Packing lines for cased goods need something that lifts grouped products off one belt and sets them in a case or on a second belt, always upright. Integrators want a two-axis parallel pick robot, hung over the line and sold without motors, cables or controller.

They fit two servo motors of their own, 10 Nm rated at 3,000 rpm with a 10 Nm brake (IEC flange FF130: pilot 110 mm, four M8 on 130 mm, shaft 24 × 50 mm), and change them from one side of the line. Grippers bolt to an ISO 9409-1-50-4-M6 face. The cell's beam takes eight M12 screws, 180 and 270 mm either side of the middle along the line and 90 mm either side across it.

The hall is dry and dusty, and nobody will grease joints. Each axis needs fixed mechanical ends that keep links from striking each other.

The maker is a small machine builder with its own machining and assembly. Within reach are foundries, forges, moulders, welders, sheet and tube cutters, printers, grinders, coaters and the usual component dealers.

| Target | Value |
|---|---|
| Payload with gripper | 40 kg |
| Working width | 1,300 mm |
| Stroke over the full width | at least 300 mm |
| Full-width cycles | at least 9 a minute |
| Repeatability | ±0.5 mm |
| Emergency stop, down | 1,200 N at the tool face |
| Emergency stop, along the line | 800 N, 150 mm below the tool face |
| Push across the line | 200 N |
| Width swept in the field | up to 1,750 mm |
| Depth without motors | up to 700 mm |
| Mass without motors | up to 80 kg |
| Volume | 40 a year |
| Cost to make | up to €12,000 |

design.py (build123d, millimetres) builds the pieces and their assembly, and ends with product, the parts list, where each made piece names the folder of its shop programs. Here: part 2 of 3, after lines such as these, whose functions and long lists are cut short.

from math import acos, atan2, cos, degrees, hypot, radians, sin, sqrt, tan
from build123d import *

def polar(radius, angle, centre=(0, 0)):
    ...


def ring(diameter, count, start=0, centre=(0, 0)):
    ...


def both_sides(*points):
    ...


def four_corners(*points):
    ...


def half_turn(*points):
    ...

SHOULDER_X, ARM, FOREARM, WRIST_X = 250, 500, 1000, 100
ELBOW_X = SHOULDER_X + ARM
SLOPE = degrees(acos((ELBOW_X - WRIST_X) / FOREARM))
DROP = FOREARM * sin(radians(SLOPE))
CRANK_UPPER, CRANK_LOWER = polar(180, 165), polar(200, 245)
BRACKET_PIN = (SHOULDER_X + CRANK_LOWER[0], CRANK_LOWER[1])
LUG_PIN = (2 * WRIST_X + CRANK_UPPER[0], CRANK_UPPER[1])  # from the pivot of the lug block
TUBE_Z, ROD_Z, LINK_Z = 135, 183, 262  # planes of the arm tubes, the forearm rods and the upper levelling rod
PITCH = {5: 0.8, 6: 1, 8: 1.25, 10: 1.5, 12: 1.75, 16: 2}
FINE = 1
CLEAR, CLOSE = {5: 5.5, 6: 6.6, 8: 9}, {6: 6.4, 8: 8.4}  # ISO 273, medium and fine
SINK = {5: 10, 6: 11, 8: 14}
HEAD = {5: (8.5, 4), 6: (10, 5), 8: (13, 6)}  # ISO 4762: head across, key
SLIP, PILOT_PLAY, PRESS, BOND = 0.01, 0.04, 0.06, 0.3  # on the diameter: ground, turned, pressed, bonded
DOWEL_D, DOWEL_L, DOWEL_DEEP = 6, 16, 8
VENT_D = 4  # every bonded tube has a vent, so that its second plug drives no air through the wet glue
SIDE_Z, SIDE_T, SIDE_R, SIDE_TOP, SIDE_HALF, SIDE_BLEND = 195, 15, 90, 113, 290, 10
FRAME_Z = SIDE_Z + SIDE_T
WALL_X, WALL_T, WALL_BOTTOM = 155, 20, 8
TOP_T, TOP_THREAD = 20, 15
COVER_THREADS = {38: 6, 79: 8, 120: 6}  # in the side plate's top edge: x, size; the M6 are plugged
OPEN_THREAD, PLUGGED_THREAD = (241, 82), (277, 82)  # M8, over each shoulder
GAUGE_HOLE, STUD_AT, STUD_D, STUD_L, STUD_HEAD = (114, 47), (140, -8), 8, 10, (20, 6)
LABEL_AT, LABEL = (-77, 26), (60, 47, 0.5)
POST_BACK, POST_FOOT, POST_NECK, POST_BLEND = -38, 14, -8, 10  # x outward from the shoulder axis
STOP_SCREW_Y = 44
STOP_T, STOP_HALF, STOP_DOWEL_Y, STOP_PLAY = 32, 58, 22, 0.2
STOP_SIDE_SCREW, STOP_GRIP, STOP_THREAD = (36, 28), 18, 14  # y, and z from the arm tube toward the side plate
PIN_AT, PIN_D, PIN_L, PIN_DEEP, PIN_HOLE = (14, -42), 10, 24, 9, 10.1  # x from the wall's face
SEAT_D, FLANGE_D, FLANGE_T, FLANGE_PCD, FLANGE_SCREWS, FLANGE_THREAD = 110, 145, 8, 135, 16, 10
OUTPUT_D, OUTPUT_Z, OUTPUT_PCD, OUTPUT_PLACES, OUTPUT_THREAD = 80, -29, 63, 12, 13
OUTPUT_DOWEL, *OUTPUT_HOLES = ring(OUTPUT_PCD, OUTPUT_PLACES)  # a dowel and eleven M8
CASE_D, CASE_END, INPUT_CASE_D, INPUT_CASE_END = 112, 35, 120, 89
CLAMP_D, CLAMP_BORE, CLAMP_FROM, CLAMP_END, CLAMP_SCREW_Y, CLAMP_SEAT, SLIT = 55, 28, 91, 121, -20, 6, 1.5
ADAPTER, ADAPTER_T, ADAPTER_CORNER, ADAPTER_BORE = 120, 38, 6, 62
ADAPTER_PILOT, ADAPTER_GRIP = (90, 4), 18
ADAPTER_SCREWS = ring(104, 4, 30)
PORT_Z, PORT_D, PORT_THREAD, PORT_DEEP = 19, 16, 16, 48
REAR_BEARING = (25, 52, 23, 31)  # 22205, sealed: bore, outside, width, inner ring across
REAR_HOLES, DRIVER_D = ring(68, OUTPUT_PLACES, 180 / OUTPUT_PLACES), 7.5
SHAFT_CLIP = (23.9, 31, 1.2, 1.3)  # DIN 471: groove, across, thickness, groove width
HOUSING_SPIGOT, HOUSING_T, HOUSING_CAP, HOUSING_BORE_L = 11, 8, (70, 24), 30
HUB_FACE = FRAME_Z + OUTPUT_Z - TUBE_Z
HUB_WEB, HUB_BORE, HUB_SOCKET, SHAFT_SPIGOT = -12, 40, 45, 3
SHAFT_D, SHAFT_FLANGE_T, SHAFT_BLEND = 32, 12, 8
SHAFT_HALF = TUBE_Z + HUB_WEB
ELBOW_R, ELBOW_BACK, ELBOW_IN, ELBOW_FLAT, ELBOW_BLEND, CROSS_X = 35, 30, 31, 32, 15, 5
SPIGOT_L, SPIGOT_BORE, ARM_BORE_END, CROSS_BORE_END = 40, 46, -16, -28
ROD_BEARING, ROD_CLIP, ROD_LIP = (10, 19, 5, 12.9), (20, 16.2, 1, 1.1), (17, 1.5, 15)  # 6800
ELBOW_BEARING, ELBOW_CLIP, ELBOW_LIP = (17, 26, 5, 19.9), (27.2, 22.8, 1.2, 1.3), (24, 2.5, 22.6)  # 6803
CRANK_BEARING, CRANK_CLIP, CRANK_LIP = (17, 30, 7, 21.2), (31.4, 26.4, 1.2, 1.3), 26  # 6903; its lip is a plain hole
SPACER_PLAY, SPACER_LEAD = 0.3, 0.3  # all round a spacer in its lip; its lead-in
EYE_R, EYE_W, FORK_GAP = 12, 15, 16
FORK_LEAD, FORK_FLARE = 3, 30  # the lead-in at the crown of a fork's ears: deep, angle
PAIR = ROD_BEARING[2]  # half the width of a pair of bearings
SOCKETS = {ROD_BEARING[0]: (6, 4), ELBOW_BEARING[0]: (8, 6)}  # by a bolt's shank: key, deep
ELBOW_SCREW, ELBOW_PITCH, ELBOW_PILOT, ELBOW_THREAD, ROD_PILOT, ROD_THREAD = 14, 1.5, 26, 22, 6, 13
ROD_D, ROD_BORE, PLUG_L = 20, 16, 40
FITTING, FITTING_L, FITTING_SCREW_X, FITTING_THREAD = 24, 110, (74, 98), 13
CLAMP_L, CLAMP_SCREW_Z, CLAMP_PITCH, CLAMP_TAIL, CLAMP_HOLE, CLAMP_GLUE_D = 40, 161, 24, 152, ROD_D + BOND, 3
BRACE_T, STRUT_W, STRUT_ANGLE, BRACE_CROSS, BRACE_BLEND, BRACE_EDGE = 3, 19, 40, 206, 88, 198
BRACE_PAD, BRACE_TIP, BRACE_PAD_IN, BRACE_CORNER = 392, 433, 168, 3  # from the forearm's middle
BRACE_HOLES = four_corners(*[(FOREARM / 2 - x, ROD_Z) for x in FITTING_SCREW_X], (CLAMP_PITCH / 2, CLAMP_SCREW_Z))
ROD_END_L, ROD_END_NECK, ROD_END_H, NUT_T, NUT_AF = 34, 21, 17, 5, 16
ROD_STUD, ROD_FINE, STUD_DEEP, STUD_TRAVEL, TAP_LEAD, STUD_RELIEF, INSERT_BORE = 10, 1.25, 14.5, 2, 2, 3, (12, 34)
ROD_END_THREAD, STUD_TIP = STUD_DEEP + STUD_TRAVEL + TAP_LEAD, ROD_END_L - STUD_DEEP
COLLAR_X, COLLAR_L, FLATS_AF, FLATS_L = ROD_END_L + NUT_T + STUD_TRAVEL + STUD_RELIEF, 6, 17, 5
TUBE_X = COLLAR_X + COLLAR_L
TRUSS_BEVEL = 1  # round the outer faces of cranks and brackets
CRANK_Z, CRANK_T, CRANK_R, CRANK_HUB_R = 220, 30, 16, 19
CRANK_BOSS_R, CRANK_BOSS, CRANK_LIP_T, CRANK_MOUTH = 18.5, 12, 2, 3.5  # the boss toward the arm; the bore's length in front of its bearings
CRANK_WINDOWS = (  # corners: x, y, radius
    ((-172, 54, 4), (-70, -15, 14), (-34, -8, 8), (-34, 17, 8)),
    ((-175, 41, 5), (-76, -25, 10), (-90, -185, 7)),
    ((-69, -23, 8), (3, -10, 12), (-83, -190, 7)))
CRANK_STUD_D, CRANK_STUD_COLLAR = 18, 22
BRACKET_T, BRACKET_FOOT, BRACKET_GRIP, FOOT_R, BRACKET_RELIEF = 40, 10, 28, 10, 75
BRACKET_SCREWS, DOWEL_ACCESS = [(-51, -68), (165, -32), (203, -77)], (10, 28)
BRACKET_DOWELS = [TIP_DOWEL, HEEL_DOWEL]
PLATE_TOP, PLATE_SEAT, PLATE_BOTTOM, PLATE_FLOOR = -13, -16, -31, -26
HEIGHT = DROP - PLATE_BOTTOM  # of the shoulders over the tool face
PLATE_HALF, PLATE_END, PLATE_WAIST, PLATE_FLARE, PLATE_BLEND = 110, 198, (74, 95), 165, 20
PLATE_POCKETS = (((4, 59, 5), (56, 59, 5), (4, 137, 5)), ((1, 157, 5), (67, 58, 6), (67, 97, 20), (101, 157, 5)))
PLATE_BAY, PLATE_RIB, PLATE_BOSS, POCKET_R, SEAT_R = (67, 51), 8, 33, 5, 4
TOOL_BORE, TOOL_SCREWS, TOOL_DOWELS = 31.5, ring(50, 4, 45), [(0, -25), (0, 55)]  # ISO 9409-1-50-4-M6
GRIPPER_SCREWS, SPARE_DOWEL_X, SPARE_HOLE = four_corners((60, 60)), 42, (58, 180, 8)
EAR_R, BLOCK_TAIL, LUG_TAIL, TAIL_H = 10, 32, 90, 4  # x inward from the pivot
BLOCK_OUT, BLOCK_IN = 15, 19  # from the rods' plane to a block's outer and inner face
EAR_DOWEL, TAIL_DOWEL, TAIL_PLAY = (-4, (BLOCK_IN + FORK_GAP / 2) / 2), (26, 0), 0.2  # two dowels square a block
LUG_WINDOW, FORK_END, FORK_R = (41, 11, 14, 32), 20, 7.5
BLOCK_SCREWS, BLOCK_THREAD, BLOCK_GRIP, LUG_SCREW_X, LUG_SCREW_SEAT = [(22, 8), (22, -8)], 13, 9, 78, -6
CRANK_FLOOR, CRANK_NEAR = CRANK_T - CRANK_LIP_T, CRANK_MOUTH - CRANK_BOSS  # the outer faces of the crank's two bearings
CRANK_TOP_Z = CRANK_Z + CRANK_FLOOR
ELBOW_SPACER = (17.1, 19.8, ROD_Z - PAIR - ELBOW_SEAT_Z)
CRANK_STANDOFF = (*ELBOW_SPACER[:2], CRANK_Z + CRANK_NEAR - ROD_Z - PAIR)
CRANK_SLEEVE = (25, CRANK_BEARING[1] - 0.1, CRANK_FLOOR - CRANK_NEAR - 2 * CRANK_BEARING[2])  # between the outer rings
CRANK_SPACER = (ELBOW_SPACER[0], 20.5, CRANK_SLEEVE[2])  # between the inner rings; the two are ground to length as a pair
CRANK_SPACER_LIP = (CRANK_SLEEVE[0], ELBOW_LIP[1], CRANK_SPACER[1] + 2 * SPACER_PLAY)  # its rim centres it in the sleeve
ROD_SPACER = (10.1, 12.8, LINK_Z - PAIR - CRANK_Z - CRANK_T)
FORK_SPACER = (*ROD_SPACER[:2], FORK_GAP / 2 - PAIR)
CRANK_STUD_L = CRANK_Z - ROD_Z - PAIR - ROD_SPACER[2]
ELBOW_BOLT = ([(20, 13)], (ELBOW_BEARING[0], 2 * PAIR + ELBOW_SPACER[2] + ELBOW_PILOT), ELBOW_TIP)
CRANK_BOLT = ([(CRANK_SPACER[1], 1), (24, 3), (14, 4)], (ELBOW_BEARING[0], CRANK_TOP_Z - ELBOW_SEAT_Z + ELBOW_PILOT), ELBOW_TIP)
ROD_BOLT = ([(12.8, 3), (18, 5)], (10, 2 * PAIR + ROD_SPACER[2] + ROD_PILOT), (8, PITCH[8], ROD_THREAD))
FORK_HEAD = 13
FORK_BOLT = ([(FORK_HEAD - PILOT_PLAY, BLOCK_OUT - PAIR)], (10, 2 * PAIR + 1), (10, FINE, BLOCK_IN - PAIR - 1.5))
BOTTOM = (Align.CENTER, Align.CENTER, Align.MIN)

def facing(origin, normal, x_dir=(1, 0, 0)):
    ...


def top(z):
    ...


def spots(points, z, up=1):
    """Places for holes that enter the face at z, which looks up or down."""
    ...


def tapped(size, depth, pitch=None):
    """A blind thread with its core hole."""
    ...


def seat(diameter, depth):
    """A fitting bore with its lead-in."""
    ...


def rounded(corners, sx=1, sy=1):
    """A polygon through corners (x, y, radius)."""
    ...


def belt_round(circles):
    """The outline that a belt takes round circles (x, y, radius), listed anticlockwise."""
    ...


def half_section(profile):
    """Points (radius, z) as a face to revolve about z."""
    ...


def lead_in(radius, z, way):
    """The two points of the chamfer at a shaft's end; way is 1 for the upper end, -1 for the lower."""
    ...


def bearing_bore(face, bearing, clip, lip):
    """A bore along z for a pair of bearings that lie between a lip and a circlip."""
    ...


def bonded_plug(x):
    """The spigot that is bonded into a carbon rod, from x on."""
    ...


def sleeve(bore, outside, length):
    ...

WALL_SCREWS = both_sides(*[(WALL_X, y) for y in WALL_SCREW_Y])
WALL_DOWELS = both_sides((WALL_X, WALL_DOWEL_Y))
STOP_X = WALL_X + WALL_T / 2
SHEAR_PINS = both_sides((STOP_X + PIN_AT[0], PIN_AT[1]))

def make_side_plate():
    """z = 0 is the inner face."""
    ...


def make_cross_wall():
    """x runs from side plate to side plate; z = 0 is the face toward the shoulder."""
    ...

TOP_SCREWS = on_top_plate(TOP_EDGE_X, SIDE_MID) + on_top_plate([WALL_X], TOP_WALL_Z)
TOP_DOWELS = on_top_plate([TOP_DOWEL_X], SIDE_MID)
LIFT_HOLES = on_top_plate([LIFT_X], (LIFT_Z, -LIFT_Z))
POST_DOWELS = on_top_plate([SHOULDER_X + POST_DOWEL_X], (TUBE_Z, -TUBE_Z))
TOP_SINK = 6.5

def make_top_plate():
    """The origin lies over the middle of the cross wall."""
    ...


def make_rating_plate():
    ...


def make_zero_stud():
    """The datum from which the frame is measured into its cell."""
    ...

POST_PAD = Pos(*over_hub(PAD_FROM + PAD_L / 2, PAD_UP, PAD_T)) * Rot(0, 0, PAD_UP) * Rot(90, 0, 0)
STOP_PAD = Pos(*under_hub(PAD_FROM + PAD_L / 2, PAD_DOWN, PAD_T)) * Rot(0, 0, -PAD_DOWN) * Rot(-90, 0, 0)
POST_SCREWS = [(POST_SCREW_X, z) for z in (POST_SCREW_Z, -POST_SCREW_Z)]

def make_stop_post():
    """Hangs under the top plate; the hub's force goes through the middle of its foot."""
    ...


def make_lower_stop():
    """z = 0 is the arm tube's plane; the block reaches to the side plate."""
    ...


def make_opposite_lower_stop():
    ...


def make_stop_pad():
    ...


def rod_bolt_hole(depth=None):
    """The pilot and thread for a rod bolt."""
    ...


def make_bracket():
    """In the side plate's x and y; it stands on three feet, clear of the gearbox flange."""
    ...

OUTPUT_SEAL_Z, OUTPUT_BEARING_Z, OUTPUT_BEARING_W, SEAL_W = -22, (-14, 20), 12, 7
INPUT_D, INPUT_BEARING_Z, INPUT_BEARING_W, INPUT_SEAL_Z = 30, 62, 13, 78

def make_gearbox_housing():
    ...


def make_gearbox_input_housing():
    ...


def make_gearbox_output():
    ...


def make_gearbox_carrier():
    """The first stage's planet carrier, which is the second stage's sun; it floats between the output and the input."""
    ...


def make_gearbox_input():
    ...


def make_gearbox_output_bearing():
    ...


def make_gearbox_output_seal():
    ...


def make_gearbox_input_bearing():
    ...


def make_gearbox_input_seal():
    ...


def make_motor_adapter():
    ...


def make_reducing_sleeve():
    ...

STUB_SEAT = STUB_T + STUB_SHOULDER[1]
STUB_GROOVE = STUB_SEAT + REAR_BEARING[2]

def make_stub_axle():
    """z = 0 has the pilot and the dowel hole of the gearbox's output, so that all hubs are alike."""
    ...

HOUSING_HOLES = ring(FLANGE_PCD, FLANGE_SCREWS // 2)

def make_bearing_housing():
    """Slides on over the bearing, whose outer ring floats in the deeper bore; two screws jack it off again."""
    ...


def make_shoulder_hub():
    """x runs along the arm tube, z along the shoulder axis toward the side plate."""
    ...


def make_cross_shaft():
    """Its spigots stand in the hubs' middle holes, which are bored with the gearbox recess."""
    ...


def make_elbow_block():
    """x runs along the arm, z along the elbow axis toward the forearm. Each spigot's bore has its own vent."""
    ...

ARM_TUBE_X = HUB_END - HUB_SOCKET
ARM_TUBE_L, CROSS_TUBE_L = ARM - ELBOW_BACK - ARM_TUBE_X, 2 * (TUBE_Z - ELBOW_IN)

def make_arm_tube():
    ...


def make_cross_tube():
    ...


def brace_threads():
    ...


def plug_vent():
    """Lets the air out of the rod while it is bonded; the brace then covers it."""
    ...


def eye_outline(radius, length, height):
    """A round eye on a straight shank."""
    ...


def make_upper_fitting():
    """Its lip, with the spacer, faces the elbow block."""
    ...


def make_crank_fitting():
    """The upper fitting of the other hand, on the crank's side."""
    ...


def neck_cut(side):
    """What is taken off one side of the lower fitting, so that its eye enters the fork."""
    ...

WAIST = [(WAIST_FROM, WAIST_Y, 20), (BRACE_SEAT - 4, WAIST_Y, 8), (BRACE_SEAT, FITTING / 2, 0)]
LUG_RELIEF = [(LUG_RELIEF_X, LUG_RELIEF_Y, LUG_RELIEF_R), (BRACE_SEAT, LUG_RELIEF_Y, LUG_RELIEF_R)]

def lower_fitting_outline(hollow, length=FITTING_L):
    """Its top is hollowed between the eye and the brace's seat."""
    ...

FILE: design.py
def lower_fitting(hollow):
    """Its lip, with the spacer, faces the fork's inner ear."""
    with BuildPart() as part:
        extrude(lower_fitting_outline(hollow), FITTING / 2, both=True)
        for side in (1, -1):
            extrude(Plane.XZ * neck_cut(side), FITTING, both=True, mode=Mode.SUBTRACT)
        add(bonded_plug(FITTING_L))
        plug_vent()
        bearing_bore(EYE_W / 2, ROD_BEARING, ROD_CLIP, ROD_LIP)
        brace_threads()
    return part.part


def make_lower_fitting():
    return lower_fitting(WAIST)


def make_lug_fitting():
    """The lower fitting of the other hand, in the lug block. It clears the lug and the levelling rod's eye
    up to 20.5 degrees past upright; the field asks for 2, and with the arms on opposite lands it leans 18.7."""
    with BuildPart() as part:
        add(mirror(lower_fitting(LUG_RELIEF), Plane.XY, mode=Mode.PRIVATE))
    return part.part


FOREARM_ROD_L = FOREARM - 2 * FITTING_L


def make_forearm_rod():
    return sleeve(ROD_BORE, ROD_D, FOREARM_ROD_L)


CLAMP_HOLES = both_sides((CLAMP_PITCH / 2, CLAMP_SCREW_Z - ROD_Z))


def brace_clamp_outline():
    with BuildSketch() as shape:
        with Locations((0, FITTING / 2)):
            RectangleRounded(CLAMP_L, FITTING / 2 + ROD_Z - CLAMP_TAIL, 1, align=(Align.CENTER, Align.MAX))
    return shape.sketch


def make_brace_clamp():
    """A closed collar, bonded on the rod, which runs along x; the brace's screws put no squeeze on the carbon."""
    with BuildPart() as part:
        extrude(brace_clamp_outline(), FITTING / 2, both=True)
        with Locations(Plane.YZ.offset(CLAMP_L / 2)):
            seat(CLAMP_HOLE, CLAMP_L)
        with spots([(0, 0)], -FITTING / 2, -1):
            Hole(CLAMP_GLUE_D / 2, FITTING / 2)
        with spots(CLAMP_HOLES, FITTING / 2):
            tapped(5, FITTING_THREAD)
    return part.part


def brace_outline():
    """Two crosses end to end, about the forearm's middle."""
    slope = tan(radians(STRUT_ANGLE))
    rise = STRUT_W / 2 / cos(radians(STRUT_ANGLE))
    waist = rise / slope
    upper = lambda y, way: BRACE_CROSS + way * (y - rise) / slope  # where a strut's outer edge reaches y
    pad_in = BRACE_CROSS + (BRACE_PAD_IN + rise) / slope
    quarter = [(CLAMP_L / 2, BRACE_EDGE, BRACE_CORNER), (upper(BRACE_PAD_IN - 10, -1), BRACE_PAD_IN - 10, 40), (BRACE_CROSS, rise, BRACE_BLEND),
               (BRACE_PAD, rise + (BRACE_PAD - BRACE_CROSS) * slope, 20), (BRACE_PAD, BRACE_EDGE, BRACE_CORNER), (BRACE_TIP, BRACE_EDGE, BRACE_CORNER),
               (BRACE_TIP, BRACE_PAD_IN + 4, 8), (pad_in - 4, BRACE_PAD_IN - 4 * slope, 30)]
    half = quarter + [(BRACE_CROSS + waist, 0, BRACE_BLEND)] + [(x, -y, r) for x, y, r in reversed(quarter)]
    apex = BRACE_CROSS * slope - rise
    with BuildSketch() as shape:
        add(rounded(half + [(-x, y, r) for x, y, r in reversed(half)]))
        add(rounded([(BRACE_CROSS - waist, 0, BRACE_BLEND), (0, apex, BRACE_BLEND), (waist - BRACE_CROSS, 0, BRACE_BLEND), (0, -apex, BRACE_BLEND)]), mode=Mode.SUBTRACT)
    return shape.sketch


def make_brace():
    with BuildPart() as part:
        extrude(brace_outline(), BRACE_T, dir=(0, 0, 1))
        with spots(BRACE_HOLES, BRACE_T):
            Hole(CLEAR[5] / 2)
    return part.part


# ---------------------------------------------------------------- levelling linkage

def crank_outline():
    return belt_round([(0, 0, CRANK_HUB_R), (*CRANK_UPPER, CRANK_R), (*CRANK_LOWER, CRANK_R)])


def make_bell_crank():
    """The origin lies on the elbow axis; z = 0 is the face toward the arm. One plain bore takes both bearings, between a lip and a circlip."""
    with BuildPart() as part:
        extrude(crank_outline(), CRANK_T, dir=(0, 0, 1))
        for window in CRANK_WINDOWS:
            extrude(rounded(window), CRANK_T, dir=(0, 0, 1), mode=Mode.SUBTRACT)
        chamfer(part.edges().group_by(Axis.Z)[-1], TRUSS_BEVEL)
        with BuildSketch():
            Circle(CRANK_BOSS_R)
        extrude(amount=-CRANK_BOSS)
        with spots([(0, 0)], -CRANK_BOSS, -1):
            seat(CRANK_BEARING[1], CRANK_BOSS + CRANK_FLOOR)
            Hole(CRANK_LIP / 2)
        with Locations(top(CRANK_NEAR - CRANK_CLIP[3])):
            Cylinder(CRANK_CLIP[0] / 2, CRANK_CLIP[3], align=BOTTOM, mode=Mode.SUBTRACT)
        with spots([CRANK_UPPER], 0, -1):
            seat(CRANK_STUD_D, CRANK_T)
        with spots([CRANK_LOWER], CRANK_T):
            rod_bolt_hole()
    return part.part


CRANK_STUD = [(0, -CRANK_T), *lead_in((CRANK_STUD_D + PRESS) / 2, -CRANK_T, -1), ((CRANK_STUD_D + PRESS) / 2, 0), (CRANK_STUD_COLLAR / 2, 0),
              (CRANK_STUD_COLLAR / 2, 5), (8, CRANK_STUD_L), (0, CRANK_STUD_L)]
STUD_HOLE = ROD_PILOT + ROD_THREAD + 3


def make_crank_stud():
    """Carries the lower levelling rod inboard of the crank, in the plane of the forearm rod."""
    with BuildPart() as part:
        revolve(half_section(CRANK_STUD))
        with Locations(top(CRANK_STUD_L)):
            rod_bolt_hole(STUD_HOLE)
    return part.part


def rod_end_outline():
    """The shank flares from its neck to the lock nut's seat."""
    flank = [(ROD_END_NECK, EYE_W / 2, 20), (ROD_END_L - 3, ROD_END_H / 2, 5), (ROD_END_L, ROD_END_H / 2, 0)]
    with BuildSketch() as shape:
        add(eye_outline(EYE_R, ROD_END_L, EYE_W))
        add(rounded([(0, EYE_W / 2, 0), *flank, *[(x, -y, r) for x, y, r in reversed(flank)], (0, -EYE_W / 2, 0)][::-1]))
    return shape.sketch


def make_rod_end():
    with BuildPart() as part:
        extrude(rod_end_outline(), EYE_W / 2, both=True)
        bearing_bore(EYE_W / 2, ROD_BEARING, ROD_CLIP, ROD_LIP)
        with Locations(Plane.YZ.offset(ROD_END_L)):
            tapped(ROD_STUD, ROD_END_THREAD, ROD_FINE)
    return part.part


def make_lh_rod_end():
    """The rod end with a left-hand thread."""
    return make_rod_end()


def threaded_end(size, pitch, tip, shoulder):
    """The profile of a thread that points down, with its chamfer and its relief under the shoulder."""
    root, relief = size / 2 - 0.8 * pitch, 2 * pitch
    return [(0, tip), (root, tip), (size / 2, tip + 0.8 * pitch), (size / 2, shoulder - relief), (root, shoulder - relief), (root, shoulder)]


ROD_INSERT = [*threaded_end(ROD_STUD, ROD_FINE, STUD_TIP, COLLAR_X)[:3], (ROD_STUD / 2, COLLAR_X), *lead_in(ROD_D / 2, COLLAR_X, -1),
              (ROD_D / 2, TUBE_X), ((ROD_BORE - BOND) / 2, TUBE_X), *lead_in((ROD_BORE - BOND) / 2, TUBE_X + PLUG_L, 1), (0, TUBE_X + PLUG_L)]
STUD_ROOT = ROD_STUD / 2 - 0.8 * ROD_FINE


def make_rod_insert():
    """z runs along the rod from its pivot. The stud bears a reversing load, so its thread ends in a full-radius relief.
    The tube's vent runs through the stud, and the collar's flats take the spanner that sets the rod."""
    with BuildPart() as part:
        revolve(half_section(ROD_INSERT))
        with BuildSketch(Plane.XZ):
            with Locations((STUD_ROOT, COLLAR_X)):
                SlotOverall(ROD_D, STUD_RELIEF, align=(Align.MIN, Align.MAX))
        revolve(mode=Mode.SUBTRACT)
        with Locations(top(TUBE_X + PLUG_L)):
            CounterBoreHole(VENT_D / 2, INSERT_BORE[0] / 2, INSERT_BORE[1])
        with Locations(*[(x, y, COLLAR_X) for x, y in both_sides(((FLATS_AF + ROD_D) / 2, 0))]):
            Box(ROD_D, ROD_D, FLATS_L, align=BOTTOM, mode=Mode.SUBTRACT)
    return part.part


def make_lh_rod_insert():
    """The rod insert with a left-hand thread."""
    return make_rod_insert()


def make_upper_levelling_rod():
    return sleeve(ROD_BORE, ROD_D, ARM - 2 * TUBE_X)


def make_lower_levelling_rod():
    return sleeve(ROD_BORE, ROD_D, FOREARM - 2 * TUBE_X)


# ---------------------------------------------------------------- fit bolts and spacers

def bolt_profile(head, shank, thread):
    """z = 0 is the face that bears on the inner ring."""
    radius, tip = (shank[0] - SLIP) / 2, -shank[1] - thread[2]
    if thread[0] < shank[0]:
        points = [*threaded_end(*thread[:2], tip, -shank[1]), *lead_in(radius, -shank[1], -1), (radius, 0)]
    else:
        points = [(0, tip), (radius - 0.8 * thread[1], tip), (radius, tip + 0.8 * thread[1]), (radius, 0)]
    z = 0
    for across, high in head:
        points += [(across / 2, z), (across / 2, z := z + high)]
    return points[:-1] + [*lead_in(head[-1][0] / 2, z, 1), (0, z)]


def socket_pilot(key, deep):
    return key + 0.1, deep + 1


def fit_bolt(head, shank, thread):
    profile, (key, deep) = bolt_profile(head, shank, thread), SOCKETS[shank[0]]
    pilot = socket_pilot(key, deep)
    with BuildPart() as part:
        revolve(half_section(profile))
        with Locations(top(profile[-1][1])):
            Hole(pilot[0] / 2, pilot[1])
        with BuildSketch(top(profile[-1][1])):
            RegularPolygon(key / 2, 6, major_radius=False)
        extrude(amount=-deep, mode=Mode.SUBTRACT)
    return part.part


def make_elbow_bolt():
    return fit_bolt(*ELBOW_BOLT)


def make_crank_bolt():
    return fit_bolt(*CRANK_BOLT)


def make_rod_bolt():
    return fit_bolt(*ROD_BOLT)


def make_fork_bolt():
    return fit_bolt(*FORK_BOLT)


def spacer_profile(bore, nose, length, lip):
    """z = 0 bears on the inner ring. The rim lies free in the eye's recess, and the lip centres the body until the bolt is in."""
    rim, rim_end, body = lip[0] / 2 - SPACER_PLAY, lip[1] - SPACER_PLAY, lip[2] / 2 - SPACER_PLAY
    return [(bore / 2, 0), (nose / 2, 0), (nose / 2, SPACER_PLAY), (rim, SPACER_PLAY), (rim, rim_end), (body, rim_end),
            (body, length - SPACER_LEAD), (body - SPACER_LEAD, length), (bore / 2, length)]


def captive_spacer(*sizes):
    with BuildPart() as part:
        revolve(half_section(spacer_profile(*sizes)))
    return part.part


def make_elbow_spacer():
    return captive_spacer(*ELBOW_SPACER, ELBOW_LIP)


def make_crank_standoff():
    return sleeve(*CRANK_STANDOFF)


def make_crank_sleeve():
    return sleeve(*CRANK_SLEEVE)


def make_crank_spacer():
    return captive_spacer(*CRANK_SPACER, CRANK_SPACER_LIP)


def make_rod_spacer():
    return captive_spacer(*ROD_SPACER, ROD_LIP)


def make_fork_spacer():
    return captive_spacer(*FORK_SPACER, ROD_LIP)


# ---------------------------------------------------------------- tool plate

BLOCK_HOLES = four_corners(*[(WRIST_X - x, ROD_Z + z) for x, z in BLOCK_SCREWS])
BLOCK_DOWELS = four_corners(*[(WRIST_X - x, ROD_Z - z) for x, z in (EAR_DOWEL, TAIL_DOWEL)])
LUG_HOLES = four_corners((WRIST_X - LUG_SCREW_X, ROD_Z))
SPARE_DOWELS, SPARE_HOLES = half_turn((SPARE_DOWEL_X, -ROD_Z)), half_turn((SPARE_HOLE[0], -SPARE_HOLE[1]))


def tool_plate_outline():
    quarter = [(*PLATE_WAIST, PLATE_BLEND), (PLATE_HALF, PLATE_FLARE - 3, 3), (PLATE_HALF, PLATE_END, 0)]
    half = [(x, -y, r) for x, y, r in reversed(quarter)] + quarter
    return rounded(half + [(-x, -y, r) for x, y, r in half])


def tool_plate_pockets():
    with BuildSketch() as shape:
        Rectangle(2 * PLATE_BAY[0], 2 * PLATE_BAY[1])
        Rectangle(PLATE_RIB, 2 * PLATE_END, mode=Mode.SUBTRACT)
        Circle(PLATE_BOSS, mode=Mode.SUBTRACT)
        fillet(shape.vertices().filter_by(lambda v: abs(v.Y) > 1), POCKET_R)
    return list(shape.faces()) + [rounded(pocket, sx, sy).face() for pocket in PLATE_POCKETS for sx in (1, -1) for sy in (1, -1)]


def block_seats():
    """Steps, milled in one plane, on which the pivot blocks and the lug blocks stand."""
    near, far, out = ROD_Z - BLOCK_IN - SEAT_R, PLATE_END + 10, PLATE_HALF + 10
    step = lambda tail: [(WRIST_X - tail - TAIL_PLAY, near, SEAT_R), (out, near, 0), (out, far, 0), (WRIST_X - tail - TAIL_PLAY, far, 0)]
    return [rounded(step(tail), sx * side, -side) for tail, sx in ((BLOCK_TAIL, 1), (LUG_TAIL, -1)) for side in (1, -1)]


def make_tool_plate():
    with BuildPart() as part:
        extrude(top(PLATE_BOTTOM) * tool_plate_outline(), PLATE_TOP - PLATE_BOTTOM, dir=(0, 0, 1))
        for pocket in tool_plate_pockets():
            extrude(top(PLATE_TOP) * pocket, PLATE_TOP - PLATE_FLOOR, dir=(0, 0, -1), mode=Mode.SUBTRACT)
        for step in block_seats():
            extrude(top(PLATE_TOP) * step, PLATE_TOP - PLATE_SEAT, dir=(0, 0, -1), mode=Mode.SUBTRACT)
        with spots([(0, 0)], PLATE_BOTTOM, -1):
            seat(TOOL_BORE, PLATE_TOP - PLATE_BOTTOM)
        for points, size in ((TOOL_SCREWS, 6), (GRIPPER_SCREWS, 8), (LUG_HOLES, 5), (TOOL_DOWELS + SPARE_DOWELS, DOWEL_D), (SPARE_HOLES, SPARE_HOLE[2])):
            with spots(points, PLATE_TOP):
                Hole(size / 2)
        with spots(BLOCK_DOWELS, PLATE_SEAT):
            Hole(DOWEL_D / 2, DOWEL_DEEP + 1)
        with spots(BLOCK_HOLES, PLATE_BOTTOM, -1):
            CounterBoreHole(CLEAR[5] / 2, SINK[5] / 2, PLATE_SEAT - BLOCK_GRIP - PLATE_BOTTOM)
    return part.part


def tangent_from(point, centre, radius):
    """Where a line from a point on the right touches the top of a circle."""
    dx, dy = point[0] - centre[0], point[1] - centre[1]
    return polar(radius, degrees(atan2(dy, dx) + acos(radius / hypot(dx, dy))), centre)


def pivot_block_outline():
    tail = (BLOCK_TAIL, PLATE_SEAT + TAIL_H)
    with BuildSketch() as shape:
        Polygon((-EAR_R, PLATE_SEAT), (BLOCK_TAIL, PLATE_SEAT), tail, tangent_from(tail, (0, 0), EAR_R), (-EAR_R, 0), align=None)
        Circle(EAR_R)
    return shape.sketch


def lug_block_outline():
    tail = (LUG_TAIL, PLATE_SEAT + 2 * TAIL_H)
    back = LUG_PIN[0] - EAR_R
    with BuildSketch() as shape:
        add(rounded([(-EAR_R, PLATE_SEAT, 0), (LUG_TAIL, PLATE_SEAT, 0), (*tail, 0), (*tangent_from(tail, LUG_PIN, EAR_R), 0),
                     (back, LUG_PIN[1], 0), (back, EAR_R, 7), (0, EAR_R, 0), (-EAR_R, 0, 0)]))
        with Locations((0, 0), LUG_PIN):
            Circle(EAR_R)
    return shape.sketch


def lug_window():
    with BuildSketch() as shape:
        with Locations(LUG_WINDOW[:2]):
            SlotOverall(LUG_WINDOW[3], LUG_WINDOW[2], rotation=90)
    return shape.sketch


FORK_FLOOR, FLARE_FROM = -EYE_R - 1, EAR_R - FORK_LEAD


def fork_slot(start, end):
    with BuildSketch() as shape:
        with Locations((start, 0)):
            RectangleRounded(end - start, FORK_GAP, FORK_R, align=(Align.MIN, Align.CENTER))
    return shape.sketch


def fork(pin, start, end, outer=1):
    """The slot for an eye with its lead-in, and the holes for its bolt: the head's seat in the outer ear, the thread in the inner one."""
    extrude(facing((0, pin[1] + FORK_FLOOR, 0), (0, 1, 0)) * fork_slot(start, end), LUG_TAIL, mode=Mode.SUBTRACT)
    slope, high = tan(radians(FORK_FLARE)), FORK_LEAD + 0.4
    with Locations(facing((pin[0], pin[1] + FLARE_FROM, 0), (0, 1, 0))):
        Cone(FORK_GAP / 2 - high * slope, FORK_GAP / 2 + high * slope, 2 * high, mode=Mode.SUBTRACT)
    with spots([pin], outer * BLOCK_OUT, outer):
        seat(FORK_HEAD, BLOCK_OUT)
        Hole(ROD_BEARING[0] / 2)


def block_underside(points):
    return Locations(*[facing((x, PLATE_SEAT, z), (0, -1, 0)) for x, z in points])


def ear_dowel(outer):
    return EAR_DOWEL[0], -outer * EAR_DOWEL[1]


def make_pivot_block():
    """The origin is the pivot; x points to the middle of the plate."""
    with BuildPart() as part:
        extrude(top(-BLOCK_OUT) * pivot_block_outline(), BLOCK_OUT + BLOCK_IN, dir=(0, 0, 1))
        fork((0, 0), -2 * EAR_R, FORK_END, -1)
        with block_underside(BLOCK_SCREWS):
            Hole(5 / 2)
        with block_underside([ear_dowel(-1)]):
            Hole(DOWEL_D / 2, DOWEL_DEEP + 1)
        with block_underside([TAIL_DOWEL]):
            Hole(DOWEL_D / 2)
    return part.part


def make_lug_block():
    with BuildPart() as part:
        extrude(top(-BLOCK_IN) * lug_block_outline(), BLOCK_OUT + BLOCK_IN, dir=(0, 0, 1))
        extrude(lug_window(), BLOCK_IN, both=True, mode=Mode.SUBTRACT)
        fork((0, 0), -2 * EAR_R, FORK_END)
        fork(LUG_PIN, 0, LUG_TAIL)
        with block_underside(BLOCK_SCREWS):
            tapped(5, BLOCK_THREAD)
        with block_underside([ear_dowel(1), TAIL_DOWEL]):
            Hole(DOWEL_D / 2, DOWEL_DEEP + 1)
        with Locations(facing((LUG_SCREW_X, LUG_SCREW_SEAT + 20, 0), (0, 1, 0))):
            CounterBoreHole(CLEAR[5] / 2, SINK[5] / 2, 20)
    return part.part


# ---------------------------------------------------------------- standard parts

def socket(z, key, depth):
    with BuildSketch(top(z)) as shape:
        RegularPolygon(key / 2, 6, major_radius=False)
    extrude(shape.sketch, -depth, mode=Mode.SUBTRACT)


def cap_screw(size, length):
    """ISO 4762."""
    (head, key), r = HEAD[size], size / 2
    with BuildPart() as part:
        revolve(half_section([(0, -length), (r - 0.6, -length), (r, 0.6 - length), (r, 0), (head / 2, 0), (head / 2, 0.9 * size), (head / 2 - 0.1 * size, size), (0, size)]))
        socket(size, key, 0.55 * size)
    return part.part


def set_screw(size, length):
    """ISO 4026."""
    with BuildPart() as part:
        revolve(half_section([(0, -length), (size / 2 - 0.6, -length), (size / 2, 0.6 - length), (size / 2, 0), (0, 0)]))
        socket(0, size / 2, 0.39 * length)
    return part.part


def dowel(size, length):
    """ISO 2338."""
    with BuildPart() as part:
        Cylinder(size / 2, length, align=BOTTOM)
        chamfer(part.edges().filter_by(GeomType.CIRCLE), size / 10)
    return part.part


def lock_nut():
    """ISO 4035."""
    corner = NUT_AF / sqrt(3)
    with BuildPart() as part:
        with BuildSketch():
            RegularPolygon(corner, 6)
        extrude(amount=NUT_T)
        revolve(half_section([(ROD_STUD / 2, 0), (NUT_AF / 2, 0), (corner + 0.1, 1), (corner + 0.1, NUT_T - 1), (NUT_AF / 2, NUT_T), (ROD_STUD / 2, NUT_T)]), mode=Mode.INTERSECT)
    return part.part


def inner_ring(bore, outside, width, across):
    return sleeve(bore, across, width)


def outer_ring(bore, outside, width, across):
    with BuildPart() as part:
        add(sleeve(across + 0.5, outside, width))
        chamfer(part.edges().filter_by(GeomType.CIRCLE).group_by(SortBy.RADIUS)[-1], 0.3)
    return part.part


def circlip(one, other, thickness, groove):
    with BuildPart() as part:
        inside, outside = sorted((one / 2, other / 2))
        revolve(half_section([(inside, 0), (outside, 0), (outside, thickness), (inside, thickness)]), revolution_arc=325)
    return part.part


# ---------------------------------------------------------------- where each copy stands, what it moves with, and the order of assembly

places, bodies, joins, order = {}, {"frame": []}, [], []
FLIP, ALONG_X, ALONG_Y = Rot(180, 0, 0), Rot(0, 90, 0), Rot(-90, 0, 0)  # turn a piece's z round, to x, and to y
UP, DOWN, OUT, IN = (0, 0, 1), (0, 0, -1), (1, 0, 0), (-1, 0, 0)
HALVES = {"right": Pos(0, 0, HEIGHT) * Rot(90, 0, 0), "left": Pos(0, 0, HEIGHT) * Rot(0, 0, 180) * Rot(90, 0, 0)}
FRONT = HALVES["right"]
PLATE = Pos(0, 0, HEIGHT - DROP)


def point(at):
    return [round(v, 4) for v in at.position]


def heading(at, way=UP):
    return [round(v, 6) for v in (at * Pos(*way)).position - at.position]


def copy(piece, at, body):
    places.setdefault(piece, []).append(at)
    bodies.setdefault(body, []).append(name := f"{piece}-{len(places[piece])}")
    return name


def step(steps, names, at, travel, way=UP):
    steps.append({"put": names, "from": heading(at, way), "travel": travel} if steps else {"put": names})


def fit(steps, piece, where, body, travel=0, way=UP, to=None, by=None):
    """One step: copies of a piece that come from `way` in their own axes, and are joined `by` something `to` a copy."""
    where = where if isinstance(where, list) else [where]
    names = [copy(piece, at, body) for at in where]
    step(steps, names, where[0], travel, way)
    joins.extend([name, to, by] for name in names if to)
    return names[0]


def screws(steps, size, length, where, body):
    return fit(steps, f"Screw M{size}x{length}", where, body, length + 5)


def pattern(at, points, z=0, turn=Pos()):
    return [at * Pos(x, y, z) * turn for x, y in points]


def group(steps, name, parts, at, travel, way=UP):
    """Pieces that are put together aside, and then go in as one."""
    steps.append({"group": name, "steps": parts})
    if any("put" in s for s in steps):
        step(steps, ["@" + name], at, travel, way)
    else:
        steps.append({"put": ["@" + name]})


def bearing(steps, number, at, housing, body, shaft_body, travel=25):
    outer, inner = copy(f"Bearing {number} outer ring", at, body), copy(f"Bearing {number} inner ring", at, shaft_body)
    step(steps, [outer, inner], at, travel)
    if housing:
        joins.append([outer, housing, "press"])
    return inner


def eye(steps, number, clip, spacer, at, housing, body, shaft_body):
    """The spacer into the lip, two bearings on it, and the circlip behind them."""
    fit(steps, spacer, at * FLIP * Pos(0, 0, PAIR), shaft_body, 35, DOWN)
    for z in (-PAIR, 0):
        bearing(steps, number, at * Pos(0, 0, z), housing, body, shaft_body)
    fit(steps, clip, at * Pos(0, 0, PAIR), body, 12, to=housing, by="snap")

def build_frame():
    plates, walls, tops = {}, {}, {}
    stops, posts = {side: [] for side in HALVES}, {side: [] for side in HALVES}  # for each hub, the block and its pad
    inner = {side: half * Pos(0, 0, SIDE_Z) for side, half in HALVES.items()}

    def side_plate(side):
        parts, face = [], inner[side]
        plates[side] = fit(parts, "Side plate", face, "frame")
        fit(parts, "Shear pin", pattern(face, SHEAR_PINS, PIN_DEEP, FLIP), "frame", 20, to=plates[side], by="press")
        fit(parts, "Plug M8", pattern(face, both_sides(PLUGGED_THREAD), SIDE_T), "frame", 15)
        plugged = both_sides(*[(x, SIDE_TOP) for x, size in COVER_THREADS.items() if size == 6])
        fit(parts, "Plug M6", pattern(face, plugged, SIDE_T / 2, ALONG_Y), "frame", 15)
        if side == "right":
            fit(parts, "Rating plate", face * Pos(*LABEL_AT, SIDE_T), "frame", 10, to=plates[side], by="glue")
        else:
            fit(parts, "Zero stud", face * Pos(*STUD_AT) * FLIP, "frame", 15, to=plates[side], by="glue")
        group(order, f"{side} side plate", parts, face, 30)

    side_plate("right")
    fit(order, "Dowel", pattern(inner["right"], WALL_DOWELS, DOWEL_DEEP, FLIP), "frame", 20, to=plates["right"], by="press")
    for side, half in HALVES.items():
        parts, face = [], half * Pos(STOP_X, 0, 0)
        walls[side] = fit(parts, "Cross wall", face * Rot(0, -90, 0), "frame")
        for piece, way in (("Lower stop", 1), ("Opposite lower stop", -1)):
            foot = face * Pos(0, 0, way * TUBE_Z)
            fit(parts, "Dowel", foot * Pos(-DOWEL_DEEP, STOP_DOWEL_Y, 0) * ALONG_X, "frame", 20, to=walls[side], by="press")
            block = fit(parts, piece, foot, "frame", 20, OUT)
            screws(parts, 8, 30, foot * Pos(8 - WALL_T, STOP_SCREW_Y, 0) * Rot(0, -90, 0), "frame")
            screws(parts, 8, 30, foot * Pos(STOP_GRIP, STOP_SIDE_SCREW[0], way * STOP_SIDE_SCREW[1]) * ALONG_X, "frame")
            stops[side].append((block, fit(parts, "Stop pad", foot * STOP_PAD, "frame", 15, to=block, by="glue")))
        group(order, f"{side} wall", parts, FRONT, 30, DOWN)
    screws(order, 8, 20, pattern(inner["right"], WALL_SCREWS, SIDE_T - 8), "frame")
    for at, wall in zip(pattern(inner["left"], WALL_DOWELS, -DOWEL_DEEP), ("left", "right")):
        fit(order, "Dowel", at, "frame", 20, to=walls[wall], by="press")
    side_plate("left")
    screws(order, 8, 20, pattern(inner["left"], WALL_SCREWS, SIDE_T - 8), "frame")
    for side, half in HALVES.items():
        on_top, other = half * Pos(WALL_X, SIDE_TOP, 0) * ALONG_Y, "left" if side == "right" else "right"
        for at, plate in zip(pattern(on_top, TOP_DOWELS, -DOWEL_DEEP), (other, side)):
            fit(order, "Dowel", at, "frame", 20, to=plates[plate], by="press")
        parts = []
        tops[side] = fit(parts, "Top plate", on_top, "frame")
        fit(parts, "Dowel", pattern(on_top, POST_DOWELS, DOWEL_DEEP, FLIP), "frame", 20, to=tops[side], by="press")
        for z in (TUBE_Z, -TUBE_Z):
            foot = half * Pos(SHOULDER_X, SIDE_TOP, z)
            post = fit(parts, "Stop post", foot, "frame", 20, (0, -1, 0))
            screws(parts, 6, 25, [foot * Pos(x, -POST_FOOT, z) * ALONG_Y * FLIP for x, z in POST_SCREWS], "frame")
            posts[side].append((post, fit(parts, "Stop pad", foot * POST_PAD, "frame", 15, to=post, by="glue")))
        group(order, f"{side} top plate with posts", parts, on_top, 80)
        screws(order, 6, 25, pattern(on_top, TOP_SCREWS, TOP_T - TOP_SINK), "frame")
        fit(order, "Plug M12", on_top * Pos(*LIFT_HOLES[side == "left"], TOP_T), "frame", 20)
    return plates, tops, stops, posts


def build_arm(side):
    """Bonded in a jig, with the cross shaft between its hubs."""
    body, axis, arm, hubs = f"{side} arm", HALVES[side] * Pos(SHOULDER_X, 0, 0), [], []
    for k, turn in enumerate((Pos(), FLIP)):
        at, parts = axis * turn * Pos(0, 0, TUBE_Z), []
        hubs.append(fit(parts, "Shoulder hub", at, body))
        for z, way in ((HUB_FACE, UP), (HUB_WEB, DOWN)):
            fit(parts, "Dowel", at * Pos(*OUTPUT_DOWEL, z - DOWEL_DEEP), body, 40, way, to=hubs[-1], by="press")
        tube = fit(parts, "Arm tube", at * Pos(ARM_TUBE_X, 0, 0) * ALONG_X, body, HUB_SOCKET + 10, to=hubs[-1], by="glue")
        block = fit(parts, "Elbow block", at * Pos(ARM, 0, 0), body, SPIGOT_L + 10, OUT, to=tube, by="glue")
        group(arm, f"{side} arm half {k + 1}", parts, at, SPIGOT_L + 10)
        if k == 0:
            fit(arm, "Cross shaft", axis, body, 40, DOWN)
            cross = fit(arm, "Cross tube", axis * Pos(ARM + CROSS_X, 0, -CROSS_TUBE_L / 2), body, SPIGOT_L + 10, DOWN)
        joins.append([cross, block, "glue"])
    group(order, f"{side} upper arm", arm, axis, 200, OUT)
    return hubs


def build_shoulder(side):
    """The stub axle behind and the gearbox in front, each on its dowel. The rear screws are driven through the empty
    gearbox seat and the front hub, the front screws through the empty housing seat, the stub axle and the rear hub."""
    arm, carrier, drive = f"{side} arm", f"{side} first stage", f"{side} input"
    axis, outward = FRONT * Pos(SHOULDER_X if side == "right" else -SHOULDER_X, 0, 0), Rot(0, 0, 0 if side == "right" else 180)
    front, rear = axis * Pos(0, 0, FRAME_Z), axis * outward * FLIP * Pos(0, 0, FRAME_Z)

    def hub_screws(size, points, end):
        for beside, way in ((True, (0, 0, -200)), (False, [200 * v for v in heading(end, OUT)])):  # laid in past the cross shaft
            holes = [(x, y) for x, y in points if (abs(x) > SHAFT_D * 0.75) == beside]
            names = [copy(f"Screw M{size}x80", at, arm) for at in pattern(end, holes, SHAFT_HALF - SHAFT_FLANGE_T, FLIP)]
            order.append({"put": names, "path": [[100 * v for v in heading(end, DOWN)], list(way)]})

    parts, face = [], rear * Pos(0, 0, OUTPUT_Z)
    stub = fit(parts, "Stub axle", face, arm)
    joins.append([bearing(parts, 22205, face * Pos(0, 0, STUB_SEAT), None, "frame", arm, 35), stub, "press"])
    fit(parts, "Circlip 25", face * Pos(0, 0, STUB_GROOVE), arm, 10, to=stub, by="snap")
    group(order, f"{side} stub axle", parts, rear, 50)
    hub_screws(6, REAR_HOLES, axis * outward * FLIP)
    unit = [copy("Gearbox output", front * outward, arm)] + [copy(piece, front * Pos(0, 0, z), body) for piece, z, body in (
        ("Gearbox carrier", 0, carrier), ("Gearbox input", 0, drive), ("Gearbox housing", 0, "frame"), ("Gearbox input housing", 0, "frame"),
        *[("Gearbox output bearing", z, "frame") for z in OUTPUT_BEARING_Z], ("Gearbox output seal", OUTPUT_SEAL_Z, "frame"),
        ("Gearbox input bearing", INPUT_BEARING_Z, "frame"), ("Gearbox input seal", INPUT_SEAL_Z, "frame"))]
    step(order, unit, front, 50)
    screws(order, 5, 16, pattern(front, ring(FLANGE_PCD, FLANGE_SCREWS), FLANGE_T), "frame")
    hub_screws(8, OUTPUT_HOLES, axis * outward)
    fit(order, "Bearing housing", rear, "frame", 30)
    screws(order, 5, 16, pattern(rear, HOUSING_HOLES, HOUSING_T), "frame")
    # The hub's screw clamps the sleeve only once the motor's shaft is in it
    fit(order, "Reducing sleeve", front * Pos(0, 0, CLAMP_FROM), drive, 40, to=unit[2], by="clamp")
    port = front * Pos(0, CLAMP_SCREW_Y, INPUT_CASE_END + PORT_Z) * ALONG_X
    fit(order, "Screw M6x16", port * Pos(0, 0, CLAMP_SEAT), drive, 40)
    adapter = front * Pos(0, 0, INPUT_CASE_END)
    fit(order, "Motor adapter", adapter, "frame", 45)
    fit(order, "Screw M6x30", pattern(adapter, ADAPTER_SCREWS, ADAPTER_GRIP), "frame", 55)
    fit(order, "Plug M16", port * Pos(0, 0, ADAPTER / 2 - 1), "frame", 20)
    return unit


def build_forearm(side):
    """Bonded in a jig that holds its spacers 0 to 0.1 wider than their seats; the bolts spring the rods by so much."""
    half, body, arm, parts = HALVES[side], f"{side} forearm", f"{side} arm", []
    elbow = half * Pos(ELBOW_X, 0, 0) * Rot(0, 0, 180 + SLOPE) * FLIP  # x down the forearm, y toward the brace
    middle = elbow * Pos(FOREARM / 2, 0, 0) * ALONG_Y
    for k, turn in enumerate((Pos(), Rot(0, 0, 180))):
        rod, way = [], (-1, 1)[k]
        upper, lower = elbow * Pos(0, 0, way * ROD_Z), elbow * Pos(FOREARM, 0, way * ROD_Z) * Rot(0, 180, 0)
        tube = fit(rod, "Forearm rod", upper * Pos(FITTING_L, 0, 0) * ALONG_X, body)
        fit(rod, "Brace clamp", middle * turn * Pos(0, ROD_Z, 0), body, FOREARM / 2, OUT, to=tube, by="glue")
        fitting = fit(rod, ("Crank fitting", "Upper fitting")[k], upper, body, PLUG_L + 10, IN, to=tube, by="glue")
        eye(rod, 6803, "Circlip 26", "Elbow spacer", upper * (FLIP, Pos())[k], fitting, body, arm)
        fitting = fit(rod, ("Lower fitting", "Lug fitting")[k], lower, body, PLUG_L + 10, IN, to=tube, by="glue")
        eye(rod, 6800, "Circlip 19", "Fork spacer", lower * (Pos(), FLIP)[k], fitting, body, "tool plate")
        if k == 0:
            fit(parts, "Brace", middle * Pos(0, 0, FITTING / 2), body)
        group(parts, f"{side} forearm rod {k + 1}", rod, middle, 30, DOWN)
        screws(parts, 5, 14, pattern(middle, [(x, y) for x, y in BRACE_HOLES if y * way < 0], FITTING / 2 + BRACE_T), body)
    group(order, f"{side} braced forearm", parts, elbow, 70, OUT)
    axis = half * Pos(ELBOW_X, 0, 0)
    fit(order, "Elbow bolt", axis * FLIP * Pos(0, 0, ROD_Z + PAIR), arm, 80)
    parts, body, face = [], f"{side} crank", axis * Pos(0, 0, CRANK_Z)
    crank, floor, near = fit(parts, "Bell crank", face, body), face * Pos(0, 0, CRANK_FLOOR) * FLIP, face * Pos(0, 0, CRANK_NEAR) * FLIP
    fit(parts, "Crank stud", face * Pos(*CRANK_UPPER) * FLIP, body, CRANK_T + 5, to=crank, by="press")
    # Two ball bearings, 29.5 apart, guide the crank sideways and take the rods' tilting moment, with 1.75 kN each at most
    # against a static rating of 2.55. All goes in cold from the boss, and comes out the same way
    bearing(parts, 6903, floor, crank, body, arm, 60)
    fit(parts, "Crank sleeve", floor * Pos(0, 0, CRANK_BEARING[2]), body, 50)
    fit(parts, "Crank spacer", floor * Pos(0, 0, CRANK_BEARING[2]), arm, 50)
    bearing(parts, 6903, near * Pos(0, 0, -CRANK_BEARING[2]), crank, body, arm)
    fit(parts, "Circlip 30", near, body, 12, to=crank, by="snap")
    # Crank and standoff are threaded on their bolt, and go in with it
    fit(parts, "Crank bolt", axis * Pos(0, 0, CRANK_TOP_Z), arm, 140)
    fit(parts, "Crank standoff", near, arm, 100)
    group(order, f"{side} bell crank", parts, face, 90)


def build_tool_plate():
    parts, body = [], "tool plate"
    plate = fit(parts, "Tool plate", PLATE, body)
    fit(parts, "Dowel", pattern(PLATE, BLOCK_DOWELS, PLATE_SEAT - DOWEL_DEEP), body, 20, to=plate, by="press")
    for half in HALVES.values():
        outward = half * Pos(0, -DROP, ROD_Z)
        fit(parts, "Pivot block", outward * Pos(WRIST_X, 0, 0) * Rot(0, 180, 0), body, 20, (0, 1, 0))
        fit(parts, "Lug block", outward * Pos(-WRIST_X, 0, 0), body, 20, (0, 1, 0))
        screws(parts, 5, 20, outward * Pos(LUG_SCREW_X - WRIST_X, LUG_SCREW_SEAT, 0) * ALONG_Y, body)
    screws(parts, 5, 16, pattern(PLATE, BLOCK_HOLES, PLATE_SEAT - BLOCK_GRIP, FLIP), body)
    group(order, "plate with blocks", parts, PLATE, 100, DOWN)
    for half in HALVES.values():
        fit(order, "Fork bolt", pattern(half, both_sides((WRIST_X, -DROP)), ROD_Z + PAIR), body, 40)


def levelling_rod(piece, start, length, body, ends):
    """A carbon rod from `start` along its x, with a threaded insert, a lock nut and a rod end at each end.
    An end: the body of its pin, its spacer, and the turn that brings the eye's lip to the spacer's side."""
    parts = []
    tube = fit(parts, piece, start * Pos(TUBE_X, 0, 0) * ALONG_X, body)
    kinds = (("Rod insert", "Lock nut", "Rod end"), ("LH rod insert", "LH lock nut", "LH rod end"))
    for at, (pin_body, spacer, turn), (insert, nut, end) in zip((start, start * Pos(length, 0, 0) * Rot(0, 0, 180)), ends, kinds):
        fit(parts, insert, at * ALONG_X, body, PLUG_L + 10, DOWN, to=tube, by="glue")
        fit(parts, nut, at * Pos(ROD_END_L, 0, 0) * ALONG_X, body, 25, DOWN)
        eye(parts, 6800, "Circlip 19", spacer, at * turn, fit(parts, end, at * turn, body, 20, IN), body, pin_body)
    return parts


def build_levelling(side, plate):
    half, crank = HALVES[side], f"{side} crank"
    face = half * Pos(0, 0, FRAME_Z)
    fit(order, "Dowel", pattern(face, BRACKET_DOWELS, -DOWEL_DEEP), "frame", 20, to=plate, by="press")
    order.append({"put": [copy("Bracket", face, "frame")], "path": [[12 * v for v in heading(face)], [-200 * v for v in heading(face, (0, 1, 0))]]})
    screws(order, 8, 40, pattern(face, BRACKET_SCREWS, BRACKET_GRIP), "frame")
    start = half * Pos(ELBOW_X + CRANK_UPPER[0], CRANK_UPPER[1], ROD_Z) * Rot(0, 0, 180 + SLOPE)
    parts = levelling_rod("Lower levelling rod", start, FOREARM, f"{side} lower rod", ((crank, "Rod spacer", FLIP), ("tool plate", "Fork spacer", Pos())))
    order.extend([{"group": f"{side} lower link", "steps": parts}, {"put": [f"@{side} lower link"], "path": [[0, 0, 50], [200 * v for v in heading(half)]]}])
    fit(order, "Rod bolt", start * FLIP * Pos(0, 0, PAIR), crank, 45)
    fit(order, "Fork bolt", start * Pos(FOREARM, 0, PAIR), "tool plate", 40)
    start = half * Pos(*BRACKET_PIN, LINK_Z)
    pins = ((start, "frame"), (start * Pos(ARM, 0, 0), crank))
    parts = levelling_rod("Upper levelling rod", start, ARM, f"{side} upper rod", [(body, "Rod spacer", Pos()) for _, body in pins])
    group(order, f"{side} upper link", parts, start, 100)
    for at, body in pins:
        fit(order, "Rod bolt", at * Pos(0, 0, PAIR), body, 45)


def copies(piece, shape):
    return [at * shape for at in places[piece]]


def hinge(name, on, moves, at, **more):
    return {"name": name, "type": "hinge", "on": on, "moves": moves, "at": point(at), "axis": heading(at, DOWN), **more}


def loop(first, second, at):
    return {"between": [first, second], "at": point(at), "axis": heading(at)}


def shoulder_angles(x, z):
    """The arm angles that put the plate at x, z from the middle between the shoulders."""
    angles = {}
    for side, reach in (("right", x + WRIST_X - SHOULDER_X), ("left", -x + WRIST_X - SHOULDER_X)):
        far = hypot(reach, z)
        angles[f"{side} shoulder"] = round(degrees(atan2(-z, reach) - acos((ARM**2 + far**2 - FOREARM**2) / (2 * ARM * far))), 1)
    return angles


def thread(size, pitch, start, end, male=False, **more):
    return {"male": male, "d": size, "pitch": pitch, "from": list(start), "to": list(end), **more}


def made(material, finish, **more):
    return {"material": material, "finish": finish, **more}


def bolt_piece(head, shank, screw):
    return made(STEEL, "zinc steel", threads=[thread(*screw[:2], (0, 0, -shank[1]), (0, 0, -shank[1] - screw[2]), True)])


def fork_thread(pin, inner=-1):
    return thread(10, FINE, (*pin, inner * FORK_GAP / 2), (*pin, inner * BLOCK_IN))


def gearbox_part(finish, grams, material="steel", **more):
    return {"bought": GEARBOX, "material": material, "finish": finish, "grams": grams, **more}


def carbon_tube(outside, bore, length):
    grams = round(1.55e-3 * 3.1416 / 4 * (outside**2 - bore**2) * length)
    return {"bought": f"roll-wrapped carbon fibre tube, ground outside, {outside} x {bore} x {length}", "material": "carbon fibre", "finish": CARBON, "grams": grams}


def clip(name):
    return {"bought": name, "material": "spring steel", "finish": "blackened steel", "flexible": True}


AL, AL_HARD, AL_SHEET = "aluminium 6061-T6", "aluminium 7075-T6", "aluminium 5052-H32"
STEEL, STAINLESS, RUBBER = "alloy steel 42CrMo4", "stainless steel 303", "rubber NBR"  # the steel as sold, tempered to about 30 HRC
RED, SILVER, BLACK, GREY = (f"{colour} anodised aluminium" for colour in ("#a8454b", "#b9b9bc", "#232323", "#626261"))
CARBON = "#474843 plastic"  # a clear-coated weave
GEARBOX = "two-stage planetary gearbox, flange output, size 110, ratio 38.5, 375 Nm rated, 530 Nm peak, 1 arcmin"
ROLLERS = "sealed spherical roller bearing 22205-2RS (BS2-2205-2RS), 25 x 52 x 23"

if __name__ == "__main__":
    plates, tops, stops, posts = build_frame()
    hubs, gears = {}, {}
    for side in HALVES:
        hubs[side] = build_arm(side)
        gears[side] = build_shoulder(side)
    for side in HALVES:
        build_forearm(side)
    build_tool_plate()
    for side in HALVES:
        build_levelling(side, plates[side])

    assembly = Compound(children=[
        *copies("Side plate", make_side_plate()),  # Side plate
        *copies("Cross wall", make_cross_wall()),  # Cross wall
        *copies("Top plate", make_top_plate()),  # Top plate
        *copies("Rating plate", make_rating_plate()),  # Rating plate
        *copies("Zero stud", make_zero_stud()),  # Zero stud
        *copies("Stop post", make_stop_post()),  # Stop post
        *copies("Lower stop", make_lower_stop()),  # Lower stop
        *copies("Opposite lower stop", make_opposite_lower_stop()),  # Opposite lower stop
        *copies("Stop pad", make_stop_pad()),  # Stop pad
        *copies("Bracket", make_bracket()),  # Bracket
        *copies("Gearbox housing", make_gearbox_housing()),  # Gearbox housing
        *copies("Gearbox input housing", make_gearbox_input_housing()),  # Gearbox input housing
        *copies("Gearbox output", make_gearbox_output()),  # Gearbox output
        *copies("Gearbox carrier", make_gearbox_carrier()),  # Gearbox carrier
        *copies("Gearbox input", make_gearbox_input()),  # Gearbox input
        *copies("Gearbox output bearing", make_gearbox_output_bearing()),  # Gearbox output bearing
        *copies("Gearbox output seal", make_gearbox_output_seal()),  # Gearbox output seal
        *copies("Gearbox input bearing", make_gearbox_input_bearing()),  # Gearbox input bearing
        *copies("Gearbox input seal", make_gearbox_input_seal()),  # Gearbox input seal
        *copies("Motor adapter", make_motor_adapter()),  # Motor adapter
        *copies("Reducing sleeve", make_reducing_sleeve()),  # Reducing sleeve
        *copies("Stub axle", make_stub_axle()),  # Stub axle
        *copies("Bearing housing", make_bearing_housing()),  # Bearing housing
        *copies("Shoulder hub", make_shoulder_hub()),  # Shoulder hub
        *copies("Cross shaft", make_cross_shaft()),  # Cross shaft
        *copies("Elbow block", make_elbow_block()),  # Elbow block
        *copies("Arm tube", make_arm_tube()),  # Arm tube
        *copies("Cross tube", make_cross_tube()),  # Cross tube
        *copies("Upper fitting", make_upper_fitting()),  # Upper fitting
        *copies("Crank fitting", make_crank_fitting()),  # Crank fitting
        *copies("Lower fitting", make_lower_fitting()),  # Lower fitting
        *copies("Lug fitting", make_lug_fitting()),  # Lug fitting
        *copies("Forearm rod", make_forearm_rod()),  # Forearm rod
        *copies("Brace clamp", make_brace_clamp()),  # Brace clamp
        *copies("Brace", make_brace()),  # Brace
        *copies("Bell crank", make_bell_crank()),  # Bell crank
        *copies("Crank stud", make_crank_stud()),  # Crank stud
        *copies("Rod end", make_rod_end()),  # Rod end
        *copies("Rod insert", make_rod_insert()),  # Rod insert
        *copies("LH rod end", make_lh_rod_end()),  # LH rod end
        *copies("LH rod insert", make_lh_rod_insert()),  # LH rod insert
        *copies("Upper levelling rod", make_upper_levelling_rod()),  # Upper levelling rod
        *copies("Lower levelling rod", make_lower_levelling_rod()),  # Lower levelling rod
        *copies("Elbow bolt", make_elbow_bolt()),  # Elbow bolt
        *copies("Crank bolt", make_crank_bolt()),  # Crank bolt
        *copies("Rod bolt", make_rod_bolt()),  # Rod bolt
        *copies("Fork bolt", make_fork_bolt()),  # Fork bolt
        *copies("Elbow spacer", make_elbow_spacer()),  # Elbow spacer
        *copies("Crank standoff", make_crank_standoff()),  # Crank standoff
        *copies("Crank sleeve", make_crank_sleeve()),  # Crank sleeve
        *copies("Crank spacer", make_crank_spacer()),  # Crank spacer
        *copies("Rod spacer", make_rod_spacer()),  # Rod spacer
        *copies("Fork spacer", make_fork_spacer()),  # Fork spacer
        *copies("Tool plate", make_tool_plate()),  # Tool plate
        *copies("Pivot block", make_pivot_block()),  # Pivot block
        *copies("Lug block", make_lug_block()),  # Lug block
        *copies("Bearing 22205 inner ring", inner_ring(*REAR_BEARING)),  # Bearing 22205 inner ring
        *copies("Bearing 22205 outer ring", outer_ring(*REAR_BEARING)),  # Bearing 22205 outer ring
        *copies("Bearing 6800 inner ring", inner_ring(*ROD_BEARING)),  # Bearing 6800 inner ring
        *copies("Bearing 6800 outer ring", outer_ring(*ROD_BEARING)),  # Bearing 6800 outer ring
        *copies("Bearing 6803 inner ring", inner_ring(*ELBOW_BEARING)),  # Bearing 6803 inner ring
        *copies("Bearing 6803 outer ring", outer_ring(*ELBOW_BEARING)),  # Bearing 6803 outer ring
        *copies("Bearing 6903 inner ring", inner_ring(*CRANK_BEARING)),  # Bearing 6903 inner ring
        *copies("Bearing 6903 outer ring", outer_ring(*CRANK_BEARING)),  # Bearing 6903 outer ring
        *copies("Circlip 19", circlip(*ROD_CLIP)),  # Circlip 19
        *copies("Circlip 26", circlip(*ELBOW_CLIP)),  # Circlip 26
        *copies("Circlip 30", circlip(*CRANK_CLIP)),  # Circlip 30
        *copies("Circlip 25", circlip(*SHAFT_CLIP)),  # Circlip 25
        *copies("Dowel", dowel(DOWEL_D, DOWEL_L)),  # Dowel
        *copies("Shear pin", dowel(PIN_D, PIN_L)),  # Shear pin
        *copies("Lock nut", lock_nut()),  # Lock nut
        *copies("LH lock nut", lock_nut()),  # LH lock nut
        *copies("Plug M6", set_screw(6, 8)),  # Plug M6
        *copies("Plug M8", set_screw(8, 10)),  # Plug M8
        *copies("Plug M12", set_screw(12, 12)),  # Plug M12
        *copies("Plug M16", set_screw(16, 12)),  # Plug M16
        *copies("Screw M5x14", cap_screw(5, 14)),  # Screw M5x14
        *copies("Screw M5x16", cap_screw(5, 16)),  # Screw M5x16
        *copies("Screw M5x20", cap_screw(5, 20)),  # Screw M5x20
        *copies("Screw M6x16", cap_screw(6, 16)),  # Screw M6x16
        *copies("Screw M6x25", cap_screw(6, 25)),  # Screw M6x25
        *copies("Screw M6x30", cap_screw(6, 30)),  # Screw M6x30
        *copies("Screw M6x80", cap_screw(6, 80)),  # Screw M6x80
        *copies("Screw M8x20", cap_screw(8, 20)),  # Screw M8x20
        *copies("Screw M8x30", cap_screw(8, 30)),  # Screw M8x30
        *copies("Screw M8x40", cap_screw(8, 40)),  # Screw M8x40
        *copies("Screw M8x80", cap_screw(8, 80)),  # Screw M8x80
    ])

    rod_bolt_thread = lambda x, y, face, way, length: thread(8, PITCH[8], (x, y, face + way * (ROD_PILOT + 1)), (x, y, face + way * length))
    clamp_z = INPUT_CASE_END + PORT_Z
